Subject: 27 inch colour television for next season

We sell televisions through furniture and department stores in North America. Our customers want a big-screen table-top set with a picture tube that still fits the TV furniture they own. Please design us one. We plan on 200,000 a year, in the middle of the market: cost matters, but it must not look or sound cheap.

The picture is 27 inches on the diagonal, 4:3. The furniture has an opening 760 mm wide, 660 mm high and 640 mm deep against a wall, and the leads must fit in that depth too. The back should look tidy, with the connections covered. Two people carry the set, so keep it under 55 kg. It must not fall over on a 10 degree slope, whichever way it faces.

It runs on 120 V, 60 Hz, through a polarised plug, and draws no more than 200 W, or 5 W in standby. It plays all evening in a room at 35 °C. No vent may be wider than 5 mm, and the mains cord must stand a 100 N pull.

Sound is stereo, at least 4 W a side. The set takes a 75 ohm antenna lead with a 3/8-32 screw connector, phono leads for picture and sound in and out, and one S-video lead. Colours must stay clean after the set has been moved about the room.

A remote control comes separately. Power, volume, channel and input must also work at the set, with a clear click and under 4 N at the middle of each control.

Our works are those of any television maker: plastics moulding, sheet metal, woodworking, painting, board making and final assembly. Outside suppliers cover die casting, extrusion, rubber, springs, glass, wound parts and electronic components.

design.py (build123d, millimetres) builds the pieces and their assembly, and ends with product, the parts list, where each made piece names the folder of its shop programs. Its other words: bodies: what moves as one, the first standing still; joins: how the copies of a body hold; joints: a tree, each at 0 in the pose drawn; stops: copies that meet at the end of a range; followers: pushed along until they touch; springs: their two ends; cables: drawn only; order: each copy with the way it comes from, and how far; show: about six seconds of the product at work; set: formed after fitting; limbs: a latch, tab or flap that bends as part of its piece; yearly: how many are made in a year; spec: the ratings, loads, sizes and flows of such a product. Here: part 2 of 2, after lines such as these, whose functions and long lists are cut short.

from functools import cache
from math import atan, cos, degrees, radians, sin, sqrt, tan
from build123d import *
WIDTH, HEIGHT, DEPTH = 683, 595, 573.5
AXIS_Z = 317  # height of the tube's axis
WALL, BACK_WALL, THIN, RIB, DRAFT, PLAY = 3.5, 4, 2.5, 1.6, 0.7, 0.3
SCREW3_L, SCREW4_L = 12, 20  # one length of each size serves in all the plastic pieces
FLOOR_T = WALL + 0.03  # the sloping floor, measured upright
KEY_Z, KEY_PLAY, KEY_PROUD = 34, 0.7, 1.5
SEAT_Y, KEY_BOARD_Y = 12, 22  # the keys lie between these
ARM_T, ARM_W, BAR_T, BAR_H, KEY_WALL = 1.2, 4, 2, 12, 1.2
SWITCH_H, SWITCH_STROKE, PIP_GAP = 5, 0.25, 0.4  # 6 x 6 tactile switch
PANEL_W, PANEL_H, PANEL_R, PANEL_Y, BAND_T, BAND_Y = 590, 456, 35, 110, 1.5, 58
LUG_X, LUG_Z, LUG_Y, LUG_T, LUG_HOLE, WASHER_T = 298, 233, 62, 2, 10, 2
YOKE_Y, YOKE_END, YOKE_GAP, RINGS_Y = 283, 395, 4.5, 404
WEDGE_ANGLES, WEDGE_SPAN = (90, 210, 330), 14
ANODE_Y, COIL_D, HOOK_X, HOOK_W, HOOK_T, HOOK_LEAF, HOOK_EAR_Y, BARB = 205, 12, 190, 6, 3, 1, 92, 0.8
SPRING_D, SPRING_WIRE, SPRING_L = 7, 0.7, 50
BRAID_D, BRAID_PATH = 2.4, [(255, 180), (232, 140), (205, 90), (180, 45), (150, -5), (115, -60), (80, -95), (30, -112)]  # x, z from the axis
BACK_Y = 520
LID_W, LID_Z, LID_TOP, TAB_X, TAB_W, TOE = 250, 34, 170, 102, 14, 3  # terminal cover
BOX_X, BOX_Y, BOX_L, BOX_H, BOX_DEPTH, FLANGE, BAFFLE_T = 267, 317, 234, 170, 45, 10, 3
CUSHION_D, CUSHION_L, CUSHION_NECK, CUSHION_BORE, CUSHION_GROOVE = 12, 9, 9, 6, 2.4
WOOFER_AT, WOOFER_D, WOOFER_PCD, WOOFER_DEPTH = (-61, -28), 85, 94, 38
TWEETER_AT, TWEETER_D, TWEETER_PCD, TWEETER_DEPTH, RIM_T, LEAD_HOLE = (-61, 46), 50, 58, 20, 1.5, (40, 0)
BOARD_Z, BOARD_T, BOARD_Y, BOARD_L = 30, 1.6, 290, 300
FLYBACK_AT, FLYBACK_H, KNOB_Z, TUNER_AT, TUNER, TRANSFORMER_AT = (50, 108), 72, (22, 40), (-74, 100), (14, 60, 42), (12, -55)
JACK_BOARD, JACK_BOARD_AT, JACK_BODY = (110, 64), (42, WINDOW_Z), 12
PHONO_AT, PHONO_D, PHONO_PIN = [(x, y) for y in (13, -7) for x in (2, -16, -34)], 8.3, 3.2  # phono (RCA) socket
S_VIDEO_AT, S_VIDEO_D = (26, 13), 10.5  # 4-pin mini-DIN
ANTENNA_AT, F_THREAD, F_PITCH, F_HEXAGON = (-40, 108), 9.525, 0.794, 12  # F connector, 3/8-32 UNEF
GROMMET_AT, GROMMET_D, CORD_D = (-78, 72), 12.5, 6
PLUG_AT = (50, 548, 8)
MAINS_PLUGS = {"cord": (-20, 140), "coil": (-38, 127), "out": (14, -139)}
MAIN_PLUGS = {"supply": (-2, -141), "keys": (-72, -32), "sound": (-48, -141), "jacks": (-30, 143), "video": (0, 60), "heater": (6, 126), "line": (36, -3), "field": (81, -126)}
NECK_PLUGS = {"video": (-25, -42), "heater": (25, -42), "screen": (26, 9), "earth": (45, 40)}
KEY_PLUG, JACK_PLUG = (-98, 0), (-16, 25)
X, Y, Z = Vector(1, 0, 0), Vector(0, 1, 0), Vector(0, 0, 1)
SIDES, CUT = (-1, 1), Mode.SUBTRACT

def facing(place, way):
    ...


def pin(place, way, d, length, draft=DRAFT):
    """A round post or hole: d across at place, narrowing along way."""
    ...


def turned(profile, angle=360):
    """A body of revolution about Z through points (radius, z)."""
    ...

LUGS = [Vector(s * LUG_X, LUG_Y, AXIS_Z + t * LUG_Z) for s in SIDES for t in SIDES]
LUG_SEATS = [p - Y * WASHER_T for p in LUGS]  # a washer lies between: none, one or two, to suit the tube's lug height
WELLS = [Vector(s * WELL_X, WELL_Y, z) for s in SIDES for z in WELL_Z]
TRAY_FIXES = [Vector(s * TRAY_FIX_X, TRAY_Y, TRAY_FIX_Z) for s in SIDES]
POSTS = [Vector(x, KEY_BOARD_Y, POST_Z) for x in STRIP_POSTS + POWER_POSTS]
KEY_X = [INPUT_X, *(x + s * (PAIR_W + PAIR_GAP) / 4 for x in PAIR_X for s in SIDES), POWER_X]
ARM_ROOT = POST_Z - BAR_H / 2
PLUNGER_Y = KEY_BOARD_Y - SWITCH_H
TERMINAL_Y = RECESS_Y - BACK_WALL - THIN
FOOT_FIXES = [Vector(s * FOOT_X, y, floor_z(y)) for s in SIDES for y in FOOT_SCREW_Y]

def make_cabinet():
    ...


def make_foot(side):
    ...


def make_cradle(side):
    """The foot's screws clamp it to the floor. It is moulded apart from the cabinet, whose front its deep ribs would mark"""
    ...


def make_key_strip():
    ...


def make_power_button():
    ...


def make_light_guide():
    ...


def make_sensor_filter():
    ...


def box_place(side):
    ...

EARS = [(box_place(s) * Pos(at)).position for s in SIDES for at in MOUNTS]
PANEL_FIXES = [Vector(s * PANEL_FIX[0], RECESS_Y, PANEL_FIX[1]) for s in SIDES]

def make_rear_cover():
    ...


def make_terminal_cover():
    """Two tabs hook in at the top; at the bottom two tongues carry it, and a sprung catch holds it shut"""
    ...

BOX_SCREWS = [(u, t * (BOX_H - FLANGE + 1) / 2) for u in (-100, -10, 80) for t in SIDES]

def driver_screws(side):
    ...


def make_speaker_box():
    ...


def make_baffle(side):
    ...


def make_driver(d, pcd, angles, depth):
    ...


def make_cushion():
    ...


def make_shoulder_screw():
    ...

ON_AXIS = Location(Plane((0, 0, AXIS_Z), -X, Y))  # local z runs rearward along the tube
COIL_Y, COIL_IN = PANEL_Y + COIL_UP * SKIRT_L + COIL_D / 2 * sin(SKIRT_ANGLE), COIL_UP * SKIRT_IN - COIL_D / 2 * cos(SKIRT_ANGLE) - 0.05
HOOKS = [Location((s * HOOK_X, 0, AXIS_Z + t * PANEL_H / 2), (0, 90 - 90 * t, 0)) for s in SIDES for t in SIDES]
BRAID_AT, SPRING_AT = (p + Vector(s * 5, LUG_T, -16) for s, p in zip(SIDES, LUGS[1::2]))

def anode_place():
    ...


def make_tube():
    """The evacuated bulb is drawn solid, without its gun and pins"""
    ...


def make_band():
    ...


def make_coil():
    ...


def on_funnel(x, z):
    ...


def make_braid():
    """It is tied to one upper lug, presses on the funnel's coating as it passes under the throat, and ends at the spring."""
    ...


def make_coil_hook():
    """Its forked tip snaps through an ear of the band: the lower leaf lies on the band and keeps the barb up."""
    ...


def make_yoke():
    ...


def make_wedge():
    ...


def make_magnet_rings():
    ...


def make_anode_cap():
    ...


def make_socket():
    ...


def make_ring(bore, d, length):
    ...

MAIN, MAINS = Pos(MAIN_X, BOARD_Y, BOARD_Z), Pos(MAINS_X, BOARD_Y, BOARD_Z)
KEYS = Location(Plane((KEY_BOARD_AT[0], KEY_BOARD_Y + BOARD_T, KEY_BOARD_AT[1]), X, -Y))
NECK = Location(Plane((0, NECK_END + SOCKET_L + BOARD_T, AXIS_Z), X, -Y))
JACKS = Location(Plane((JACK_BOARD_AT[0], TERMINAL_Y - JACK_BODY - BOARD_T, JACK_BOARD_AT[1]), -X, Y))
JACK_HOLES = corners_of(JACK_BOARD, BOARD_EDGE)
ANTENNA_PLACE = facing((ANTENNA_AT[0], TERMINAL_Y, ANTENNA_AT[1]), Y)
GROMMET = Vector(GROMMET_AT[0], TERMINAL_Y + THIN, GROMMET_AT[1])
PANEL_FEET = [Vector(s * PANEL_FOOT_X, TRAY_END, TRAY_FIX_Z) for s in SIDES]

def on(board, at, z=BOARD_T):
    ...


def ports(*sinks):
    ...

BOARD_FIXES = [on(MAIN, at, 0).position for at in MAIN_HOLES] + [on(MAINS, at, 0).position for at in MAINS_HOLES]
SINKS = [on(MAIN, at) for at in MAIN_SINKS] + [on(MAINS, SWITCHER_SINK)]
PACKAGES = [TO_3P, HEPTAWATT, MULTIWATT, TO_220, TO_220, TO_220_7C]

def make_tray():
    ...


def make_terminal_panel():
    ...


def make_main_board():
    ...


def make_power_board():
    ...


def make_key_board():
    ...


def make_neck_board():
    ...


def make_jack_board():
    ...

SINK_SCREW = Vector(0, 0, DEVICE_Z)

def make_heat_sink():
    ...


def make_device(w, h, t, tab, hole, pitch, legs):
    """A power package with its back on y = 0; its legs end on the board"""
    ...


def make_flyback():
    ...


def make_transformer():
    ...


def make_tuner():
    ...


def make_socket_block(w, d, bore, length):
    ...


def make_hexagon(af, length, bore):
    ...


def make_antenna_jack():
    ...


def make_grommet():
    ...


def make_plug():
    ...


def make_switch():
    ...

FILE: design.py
def make_screw(d, length):
    return turned([(0, -length), (0.1 * d, -length), (d / 2, 0.8 * d - length), (d / 2, 0), (0.95 * d, 0), (0.95 * d, 0.48 * d), (0.63 * d, 0.83 * d), (0, 0.83 * d)])

if __name__ == "__main__":
    screw3, screw4, short_screw, tube_screw = make_screw(3, SCREW3_L), make_screw(4, SCREW4_L), make_screw(3, 8), make_screw(7, 30)
    washer, switch, plunger = make_ring(7.4, 22, WASHER_T), make_switch(), pin((0, 0, SWITCH_H), -Z, 3.5, 2.5, 0)
    hook, wedge, sink, box, cushion, shoulder_screw = make_coil_hook(), make_wedge(), make_heat_sink(), make_speaker_box(), make_cushion(), make_shoulder_screw()
    woofer = make_driver(WOOFER_D, WOOFER_PCD, (45, 135, 225, 315), WOOFER_DEPTH)
    tweeter = make_driver(TWEETER_D, TWEETER_PCD, (0, 180), TWEETER_DEPTH)
    phono = make_socket_block(13, PHONO_D, PHONO_PIN, 11)
    switches = [Location(Plane((x, KEY_BOARD_Y, KEY_Z), X, -Y)) for x in KEY_X]
    assembly = Compound(children=[
        Location() * make_cabinet(),  # Cabinet-1
        Location() * make_foot(-1),  # Left foot-1
        Location() * make_foot(1),  # Right foot-1
        Location() * make_cradle(-1),  # Left cradle-1
        Location() * make_cradle(1),  # Right cradle-1
        *[Pos(p + Z * (FLOOR_T + WALL)) * screw4 for p in FOOT_FIXES],  # Foot screw
        Location() * make_key_strip(),  # Key strip-1
        Location() * make_power_button(),  # Power button-1
        Location() * make_light_guide(),  # Light guide-1
        Location() * make_sensor_filter(),  # Sensor filter-1
        KEYS * make_key_board(),  # Key board-1
        *[place * switch for place in switches],  # Switch
        *[place * plunger for place in switches],  # Switch plunger
        *[facing(p + Y * BOARD_T, Y) * screw3 for p in POSTS],  # Key board screw
        Location() * make_tube(),
        Location() * make_band(),  # Tube band-1
        *[facing(p, Y) * washer for p in LUG_SEATS + [p + Y * LUG_T for p in LUGS]],  # Tube washer
        *[facing(p + Y * (LUG_T + WASHER_T), Y) * tube_screw for p in LUGS],  # Tube screw
        Location() * make_coil(),  # Degaussing coil-1
        *[place * hook for place in HOOKS],  # Coil hook
        facing(SPRING_AT, Y) * make_ring(SPRING_D - 2 * SPRING_WIRE, SPRING_D, SPRING_L),  # Earth spring-1
        Location() * make_braid(),  # Earth braid-1
        *[ON_AXIS * Rot(0, 0, a) * wedge for a in WEDGE_ANGLES],  # Yoke wedge
        ON_AXIS * make_yoke(),  # Deflection yoke-1
        ON_AXIS * Pos(0, 0, RINGS_Y) * make_magnet_rings(),  # Magnet rings-1
        anode_place() * make_anode_cap(),  # Anode cap-1
        NECK * make_neck_board(),  # Neck board-1
        on(NECK, (0, 0)) * make_socket(),  # Tube socket-1
        Location() * make_tray(),  # Chassis tray-1
        *[facing(p + Y * THIN, Y) * screw4 for p in TRAY_FIXES],  # Tray screw
        MAIN * make_main_board(),  # Main board-1
        MAINS * make_power_board(),  # Power board-1
        *[Pos(p + Z * BOARD_T) * screw3 for p in BOARD_FIXES],  # Board screw
        *[place * sink for place in SINKS],  # Heat sink
        *[place * facing((*at, -BOARD_T), -Z) * short_screw for place in SINKS for at in ports((0, 0))],  # Sink screw
        SINKS[0] * make_device(*PACKAGES[0]),  # Line transistor-1
        SINKS[1] * make_device(*PACKAGES[1]),  # Field amplifier-1
        SINKS[2] * make_device(*PACKAGES[2]),  # Sound amplifier-1
        SINKS[3] * make_device(*PACKAGES[3]),  # Width transistor-1
        SINKS[4] * make_device(*PACKAGES[4]),  # Regulator-1
        SINKS[5] * make_device(*PACKAGES[5]),  # Switcher-1
        *[place * facing(SINK_SCREW - Y * package[3], -Y) * short_screw for place, package in zip(SINKS, PACKAGES)],  # Device screw
        on(MAIN, FLYBACK_AT) * make_flyback(),  # Flyback-1
        on(MAIN, TUNER_AT) * make_tuner(),  # Tuner-1
        on(MAINS, TRANSFORMER_AT) * make_transformer(),  # Supply transformer-1
        Location() * make_terminal_panel(),  # Terminal panel-1
        *[facing(p - Y * THIN, -Y) * screw4 for p in PANEL_FEET],  # Panel screw
        JACKS * make_jack_board(),  # Jack board-1
        *[on(JACKS, at) * phono for at in PHONO_AT],  # Phono jack
        on(JACKS, S_VIDEO_AT) * make_socket_block(14, S_VIDEO_D + 1, S_VIDEO_D - 1, THIN),  # S-video jack-1
        *[on(JACKS, at, 0) * Rot(180, 0, 0) * screw3 for at in JACK_HOLES],  # Jack board screw
        ANTENNA_PLACE * make_antenna_jack(),  # Antenna jack-1
        ANTENNA_PLACE * Pos(0, 0, THIN) * make_hexagon(12.7, 2.4, F_THREAD),  # Antenna nut-1
        facing(GROMMET, Y) * make_grommet(),  # Cord grommet-1
        Pos(PLUG_AT) * make_plug(),  # Mains plug-1
        Location() * make_rear_cover(),  # Rear cover-1
        *[facing(p, Y) * screw4 for p in [p + Y * WALL for p in WELLS] + PANEL_FIXES],  # Cover screw
        Location() * make_terminal_cover(),  # Terminal cover-1
        *[box_place(s) * box for s in SIDES],  # Speaker box
        box_place(-1) * make_baffle(-1),  # Left baffle-1
        box_place(1) * make_baffle(1),  # Right baffle-1
        *[box_place(s) * Pos(*at, BAFFLE_T) * screw3 for s in SIDES for at in BOX_SCREWS],  # Baffle screw
        *[box_place(s) * Pos(WOOFER_AT[0], s * WOOFER_AT[1], BAFFLE_T) * woofer for s in SIDES],  # Woofer
        *[box_place(s) * Pos(TWEETER_AT[0], s * TWEETER_AT[1], BAFFLE_T) * tweeter for s in SIDES],  # Tweeter
        *[box_place(s) * Pos(*at, BAFFLE_T + RIM_T) * screw3 for s in SIDES for at in driver_screws(s)],  # Speaker screw
        *[facing(p, Y) * cushion for p in EARS],  # Cushion
        *[facing(p - Y * CUSHION_L / 2, -Y) * shoulder_screw for p in EARS],  # Shoulder screw
    ])


def copies(name, count, first=1):
    return [f"{name}-{k}" for k in range(first, first + count)]


def made(name, material, finish, **more):
    return {name: {"folder": name.lower().replace(" ", "_"), "material": material, "finish": finish, **more}}


def bought(name, what, finish, material, grams, **more):
    return {name: {"bought": what, "finish": finish, "material": material, "grams": grams, **more}}


def put(names, way=None, travel=40, **more):
    return {"put": names if isinstance(names, list) else [names], **({"from": way, "travel": travel} if way else {}), **more}


def thread(male, d, pitch, start, end):
    return [{"male": male, "d": d, "pitch": pitch, "from": [0, 0, start], "to": [0, 0, end]}]


def cable(d, finish, *stations):
    return {"d": d, "finish": finish, "through": [["set", Vector(p), Vector(way).normalized()] for p, way in stations]}


def harness(d, *stations):
    """Several cores in one sleeve."""
    return cable(d, "grey plastic", *stations)


def plug(board, at, z=BOARD_T):
    return on(board, at, z).position, Plane(board).z_dir


def into(board, at):
    return on(board, at).position, -Plane(board).z_dir


def arch(start, end, z):
    """A lead that rises from one plug to z, turns over in a half circle and comes down on another."""
    a, b = (Vector(p.X, p.Y, z) for p in (start, end))
    return (start, Z), (a, Z), ((a + b + Z * (b - a).length) / 2, b - a), (b, -Z), (end, -Z)


def in_box(side, at, w):
    return (box_place(side) * Pos(at[0], side * at[1], w)).position


def sink_group(k, device):
    return {"group": f"sink {k}", "steps": [put(f"Heat sink-{k}"), put(device, -Y), put(f"Device screw-{k}", -Y)]}


def wedge_step(k, angle):
    out = Vector(-cos(radians(angle)), 0, sin(radians(angle)))
    return put(f"Yoke wedge-{k}", path=[out * 11.5 - Y * 6.8, out * 350])


def speaker_group(k, side, baffle):
    out = X * side
    return {"group": f"speaker {k}", "steps": [
        put(f"Speaker box-{k}"), put(copies("Cushion", 3, 3 * k - 2), Y), put(baffle, out), put(copies("Baffle screw", 6, 6 * k - 5), out),
        put([f"Woofer-{k}", f"Tweeter-{k}"], out, 60), put(copies("Speaker screw", 6, 6 * k - 5), out)]}


CASE, DARK = "ABS V0", "#3a3b3f plastic"
KEY_NAMES = ["input", "volume down", "volume up", "channel down", "channel up", "power"]
KEY_PIECES = ["Key strip-1"] * 5 + ["Power button-1"]
KEY_SWING = degrees((PIP_GAP + SWITCH_STROKE) / (ARM_ROOT - KEY_Z))
DEVICES = ["Line transistor-1", "Field amplifier-1", "Sound amplifier-1", "Width transistor-1", "Regulator-1", "Switcher-1"]
TUBE = "28 inch colour picture tube, 27 inch picture, 29 kV, with rim band and lugs"
SWITCH = "tactile switch 6 x 6 x 5, 1.6 N, 0.25 stroke, 12 V 50 mA"
ANTENNA = "F jack 75 ohm, 3/8-32, with nut"

product = {
    "name": "CRT colour television, 27 inch",
    "yearly": 200000,
    "pieces": {
        **made("Cabinet", CASE, DARK), **made("Rear cover", CASE, DARK), **made("Terminal cover", CASE, DARK),
        **made("Left foot", CASE, "black plastic"), **made("Right foot", CASE, "black plastic"),
        **made("Left cradle", CASE, "black plastic"), **made("Right cradle", CASE, "black plastic"),

        **made("Key strip", "ABS", "#1c1c1e plastic"), **made("Power button", "ABS", "#1c1c1e plastic"),
        **made("Light guide", "acrylic", "clear"), **made("Sensor filter", "acrylic", "#3c0c14 plastic"),
        **made("Chassis tray", CASE, "black plastic"), **made("Terminal panel", CASE, "black plastic"),
        **made("Speaker box", CASE, "black plastic"), **made("Left baffle", CASE, "black plastic"), **made("Right baffle", CASE, "black plastic"),
        **made("Coil hook", "PA6 V0", "white plastic"), **made("Yoke wedge", "silicone", "grey rubber"),
        **made("Earth spring", "spring steel", "steel"), **made("Heat sink", "aluminium 6063-T6", "aluminium"),
        **made("Main board", "FR4", "green"), **made("Power board", "FR4", "green"), **made("Neck board", "FR4", "green"),
        **made("Key board", "FR4", "green"), **made("Jack board", "FR4", "green"),
        **bought("Picture tube", TUBE, "#5d6a6c paint", "glass", 33000), **bought("Tube band", TUBE, "zinc steel", "steel", 1300),
        **bought("Deflection yoke", "deflection yoke for a 30.6 neck, line coils 1.1 mH, with its clamp", "copper", "copper and ferrite", 1100),
        **bought("Magnet rings", "purity and convergence magnet rings for a 30.6 neck, with their clamp", "black plastic", "ferrite in PP", 40),
        **bought("Degaussing coil", "degaussing coil 120 V 12 ohm, taped", "black rubber", "copper", 650),
        **bought("Earth braid", "tinned copper earth braid 2.4 with eyelet", "tin", "copper", 25, flexible=True),
        **bought("Anode cap", "anode cap 35 kV with spring hook and lead", "#8a2a20 rubber", "silicone", 25),
        **bought("Tube socket", "picture tube socket with spark gaps", "white plastic", "PBT", 20),
        **bought("Flyback", "flyback transformer 135 V to 29 kV, with focus and screen controls", "black plastic", "epoxy and ferrite", 480),
        **bought("Supply transformer", "switch-mode transformer EER42, 165 W", "#c8a830 plastic", "ferrite and copper", 190),
        **bought("Tuner", "VHF, UHF and cable tuner 5 V, 75 ohm", "tin", "steel", 45),
        **bought("Line transistor", "line output transistor BU2520AF, 1500 V 10 A, insulated TO-3P, 4 W", "black plastic", "epoxy", 6),
        **bought("Field amplifier", "field amplifier TDA8172, TO-220-7, 4 W", "black plastic", "epoxy", 2),
        **bought("Sound amplifier", "stereo amplifier TDA7297, 15 pins, 8 W", "black plastic", "epoxy", 5),
        **bought("Width transistor", "MOSFET IRF540N, TO-220, 3 W", "black plastic", "epoxy", 2),
        **bought("Regulator", "voltage regulator L7808, TO-220, 1.5 W", "black plastic", "epoxy", 2),
        **bought("Switcher", "off-line switcher TOP261YN, TO-220-7, 4 W", "black plastic", "epoxy", 2),
        **bought("Switch", SWITCH, "steel", "PA6", 0.25), **bought("Switch plunger", SWITCH, "black plastic", "PA6", 0.05),
        **bought("Woofer", "loudspeaker 85 mm, 8 ohm 5 W, shielded", "black paint", "steel and paper", 260),
        **bought("Tweeter", "loudspeaker 50 mm, 8 ohm 5 W, shielded, with 4.7 uF capacitor", "black paint", "steel and paper", 60),
        **bought("Cushion", "rubber grommet 6 x 12 x 9", "black rubber", "rubber NR", 1.2),
        **bought("Phono jack", "phono (RCA) socket, upright", "nickel", "brass", 3), **bought("S-video jack", "4-pin mini-DIN socket, upright", "black plastic", "PBT", 4),
        **bought("Antenna jack", ANTENNA, "nickel", "brass", 9, threads=thread(True, F_THREAD, F_PITCH, 0, 15)),
        **bought("Antenna nut", "nut 3/8-32", "nickel", "brass", 1, threads=thread(False, F_THREAD, F_PITCH, 0, 2.4)),
        **bought("Cord grommet", "snap-in strain relief bush for a 12.5 hole, clamps the cord", "black plastic", "PA6", 1),
        **bought("Mains plug", "mains cord 120 V 7 A with polarised plug NEMA 1-15P", "black plastic", "PVC", 25),
        **bought("Tube washer", "washer 7.4 x 22 x 2", "zinc steel", "steel", 4),
        **bought("Shoulder screw", "shoulder tapping screw 4 x 12, shoulder 6 x 9", "zinc steel", "steel", 4, threads=thread(True, 4, -1.8, -CUSHION_L, -CUSHION_L - 12)),
        "Tube screw": {"bought": "TAPPING 7x30"},
        **{f"{name} screw": {"bought": f"TAPPING 4x{SCREW4_L}"} for name in ("Foot", "Tray", "Panel", "Cover")},
        **{f"{name} screw": {"bought": f"TAPPING 3x{SCREW3_L}"} for name in ("Board", "Key board", "Jack board", "Baffle", "Speaker")},
        **{f"{name} screw": {"bought": "TAPPING 3x8"} for name in ("Sink", "Device")},
    },
    "bodies": {"set": ["Cabinet-1"], **{f"{name} plunger": [f"Switch plunger-{k}"] for k, name in enumerate(KEY_NAMES, 1)}},
    "joins": [
        *[[c, "Key board-1", "solder"] for c in copies("Switch", 6)],
        *[[c, "Main board-1", "solder"] for c in DEVICES[:-1] + ["Flyback-1", "Tuner-1"]],
        *[[c, "Power board-1", "solder"] for c in ("Switcher-1", "Supply transformer-1")],
        *[[c, "Jack board-1", "solder"] for c in copies("Phono jack", 6) + ["S-video jack-1"]],
        ["Tube socket-1", "Neck board-1", "solder"],
        ["Tube socket-1", "Picture tube-1", "press"],  # pushed on by hand: its spring contacts grip the tube's pins
        ["Deflection yoke-1", "Picture tube-1", "clamp"], ["Magnet rings-1", "Picture tube-1", "clamp"],  # each has its own screw band, drawn as a plain collar
        ["Anode cap-1", "Picture tube-1", "snap"],  # a wire hook springs into the anode button, drawn as a bead
        *[[c, "Picture tube-1", "glue"] for c in copies("Yoke wedge", 3)],  # neutral-cure RTV silicone adhesive on degreased faces: it bonds silicone to glass, and spares the yoke's copper
        *[[c, "Tube band-1", "snap"] for c in copies("Coil hook", 4)],
        ["Earth braid-1", "Tube band-1", "tie"], ["Cord grommet-1", "Terminal panel-1", "snap"], ["Terminal cover-1", "Rear cover-1", "snap"],
    ],
    "limbs": [{"name": name, "of": piece, "box": [[x - 7.8, 0, KEY_Z - 8], [x + 7.8, PLUNGER_Y, ARM_ROOT - 0.1]], "at": [x, SEAT_Y + ARM_T / 2, ARM_ROOT], "axis": X, "range": [0, KEY_SWING]}
              for name, piece, x in zip(KEY_NAMES, KEY_PIECES, KEY_X)],
    "joints": [{"name": f"{name} switch", "type": "slide", "on": "set", "moves": f"{name} plunger", "at": [x, PLUNGER_Y, KEY_Z], "axis": Y, "range": [0, SWITCH_STROKE]}
               for name, x in zip(KEY_NAMES, KEY_X)],
    "followers": [{"joint": f"{name} switch", "between": [f"Switch plunger-{k}", name], "toward": -1} for k, name in enumerate(KEY_NAMES, 1)],
    "stops": [{"joint": f"{name} switch", "at": SWITCH_STROKE, "between": [f"Switch plunger-{k}", f"Switch-{k}"]} for k, name in enumerate(KEY_NAMES, 1)],
    "springs": [{"copy": "Earth spring-1", "from": ["set", SPRING_AT], "to": ["set", SPRING_AT + Y * SPRING_L]}],
    "cables": [
        cable(CORD_D, "black rubber", plug(MAINS, MAINS_PLUGS["cord"]), (GROMMET - Y * 10, Y), (GROMMET + Y * 6, Y), ((-68, 540, 36), -Z), (Vector(PLUG_AT) - X * 50, X), (Vector(PLUG_AT) - X * 14, X)),
        *[cable(2, "white plastic", plug(MAINS, (MAINS_PLUGS["coil"][0], MAINS_PLUGS["coil"][1] + 4 * s)), ((-134 + 3 * s, 330, 95), -Y), ((-134 + 3 * s, COIL_Y + COIL_D / 2, AXIS_Z - PANEL_H / 2 + COIL_IN), -Y)) for s in SIDES],
        harness(5, plug(MAINS, MAINS_PLUGS["out"]), ((-15, 150, 66), X), into(MAIN, MAIN_PLUGS["supply"])),
        harness(4, *((on(KEYS, KEY_PLUG, 4).position - X * run, -X) for run in (0, 10)), ((-94, 48, 60), Y), ((-50, 150, 76), Y), ((-38, 230, 74), Y), into(MAIN, MAIN_PLUGS["keys"])),
        harness(5, *arch(on(JACKS, JACK_PLUG, 5).position, on(MAIN, MAIN_PLUGS["jacks"]).position, JACK_BOARD_AT[1] + JACK_BOARD[1] / 2)),
        *[harness(4, plug(MAIN, MAIN_PLUGS[name]), ((x, 455, 220), Z + Y), into(NECK, NECK_PLUGS[name])) for name, x in (("video", -10), ("heater", 35))],
        *[harness(3, plug(MAIN, MAIN_PLUGS[name]), (over, Y + Z), ((6 * s, YOKE_END - 34, AXIS_Z - 49), Z)) for s, name, over in zip(SIDES, ("line", "field"), ((70, 315, 160), (125, 215, 115)))],
        cable(5, "red rubber", plug(MAIN, FLYBACK_AT, BOARD_T + FLYBACK_H), ((135, 370, 330), Z), ((70, 285, 500), -X - Y), ((anode_place() * Pos(0, 0, 12)).position, -X - Y)),
        cable(3, "red rubber", plug(MAIN, (FLYBACK_AT[0] + 6, FLYBACK_AT[1] + 28), 53), ((75, 480, 300), Z), (on(NECK, (16, 0), 12).position, -X)),  # focus
        cable(2, "white plastic", plug(MAIN, (FLYBACK_AT[0] - 6, FLYBACK_AT[1] + 28), 53), ((60, 470, 290), Z), into(NECK, NECK_PLUGS["screen"])),
        cable(2, "black rubber", (on_funnel(*BRAID_PATH[3]), Y), ((110, 420, 350), Y), into(NECK, NECK_PLUGS["earth"])),
        cable(4, "black rubber", ((ANTENNA_AT[0], TERMINAL_Y - 12, ANTENNA_AT[1]), -Y), (on(MAIN, (TUNER_AT[0], TUNER_AT[1] + TUNER[1] / 2 + 9), BOARD_T + TUNER[2] - 10).position, -Y)),
        *[harness(4, plug(MAIN, (MAIN_PLUGS["sound"][0] + 2.5 * s, MAIN_PLUGS["sound"][1])), ((5 + 12 * s, 170, 100), Z + Y), ((150 * s, 330, 190), Z + X * s), (in_box(s, LEAD_HOLE, -BOX_DEPTH - 6), X * s),
                  (in_box(s, LEAD_HOLE, -BOX_DEPTH + 6), X * s), (in_box(s, (WOOFER_AT[0] + 28, WOOFER_AT[1]), -11), -Y)) for s in SIDES],
        *[harness(3, (in_box(s, (WOOFER_AT[0], WOOFER_AT[1] + 28), -11), Z), (in_box(s, (TWEETER_AT[0], TWEETER_AT[1] - 15), -15), Z)) for s in SIDES],
    ],
    "order": [
        put("Cabinet-1"), put(["Left foot-1", "Right foot-1"], -Z), put(["Left cradle-1", "Right cradle-1"], Y, 130), put(copies("Foot screw", 4), path=[Z * 50, Y * 100]),
        put(["Sensor filter-1", "Light guide-1", "Key strip-1", "Power button-1"], Y, 180),
        {"group": "key board", "steps": [put("Key board-1"), *[put([f"Switch-{k}", f"Switch plunger-{k}"], -Y) for k in range(1, 7)]]},
        put("@key board", Y, 180), put(copies("Key board screw", 5), Y, 180),
        put(copies("Tube washer", 4), Y, 180), put(["Picture tube-1", "Tube band-1"], Y, 180), put(copies("Tube washer", 4, 5), Y, 460), put(copies("Tube screw", 4), Y, 480),
        put("Degaussing coil-1", Y, 400), put(copies("Coil hook", 4), Y, 440),
        put("Earth spring-1", Y, 460), put("Earth braid-1", in_place="tied"),  # the spring is hooked into a lug and stretched by the braid
        put("Deflection yoke-1", Y, 240), put("Magnet rings-1", Y, 120), put("Anode cap-1", path=[(0, 14, 14), Z * 200]),
        *[sink_group(k, device) for k, device in enumerate(DEVICES, 1)],
        {"group": "main board", "steps": [put("Main board-1"), put(["Flyback-1", "Tuner-1"], Z), *[put(f"@sink {k}", Z, 80) for k in range(1, 6)], put(copies("Sink screw", 10), -Z)]},
        {"group": "power board", "steps": [put("Power board-1"), put("Supply transformer-1", Z), put("@sink 6", Z, 80), put(copies("Sink screw", 2, 11), -Z)]},
        {"group": "jack board", "steps": [put("Jack board-1"), put(copies("Phono jack", 6) + ["S-video jack-1"], Y)]},
        {"group": "panel", "steps": [put("Terminal panel-1"), put("@jack board", -Y), put(copies("Jack board screw", 4), -Y),
                                     put("Antenna jack-1", -Y), put("Antenna nut-1", Y), put("Cord grommet-1", Y)]},  # the grommet goes in closed round the cord
        {"group": "chassis", "steps": [put("Chassis tray-1"), put("@panel", Y), put(copies("Panel screw", 2), path=[-Y * 30, Z * 130]),
                                       put("@main board", Z, 140), put("@power board", Z, 140), put(copies("Board screw", 12), Z, 140)]},
        put("@chassis", Y, 480), put(copies("Tray screw", 2), Y, 500),
        {"group": "neck board", "steps": [put("Neck board-1"), put("Tube socket-1", -Y)]}, put("@neck board", Y),
        *[wedge_step(k, angle) for k, angle in enumerate(WEDGE_ANGLES, 1)],
        speaker_group(1, -1, "Left baffle-1"), speaker_group(2, 1, "Right baffle-1"),
        {"group": "back", "steps": [put("Rear cover-1"), put("@speaker 1", -Y, 380), put("@speaker 2", -Y, 380), put(copies("Shoulder screw", 6), -Y, 380)]},
        put("@back", Y, 480), put(copies("Cover screw", 8), Y, 530),  # the speaker leads are plugged in first, and the cord is fed through the window
        put("Terminal cover-1", turn={"at": [0, BACK_Y, LID_TOP], "axis": X, "angle": 5}, path=[-Z * TOE, Y * 70]),
        put("Mains plug-1", Y),  # it is moulded on the cord, and comes in with the grommet
    ],
    "show": [{"move": {"power": KEY_SWING}, "seconds": 0.7}, {"light": True, "seconds": 1}, {"move": {"power": 0}, "seconds": 0.5},
             *[{"move": {name: swing}, "seconds": 0.6} for name in ("channel up", "volume up", "input") for swing in (KEY_SWING, 0)]],
    "spec": {"size": [WIDTH, DEPTH, HEIGHT], "grams": 46500, "volts": 120, "watts": 165,
             "loads": [{"on": "Cord grommet-1", "newtons": 100, "way": Y, "at": GROMMET}],
             "work": [{"drive": "power", "by": "finger", "out": "power switch", "travel": SWITCH_STROKE, "newtons": 1.6}]},
}
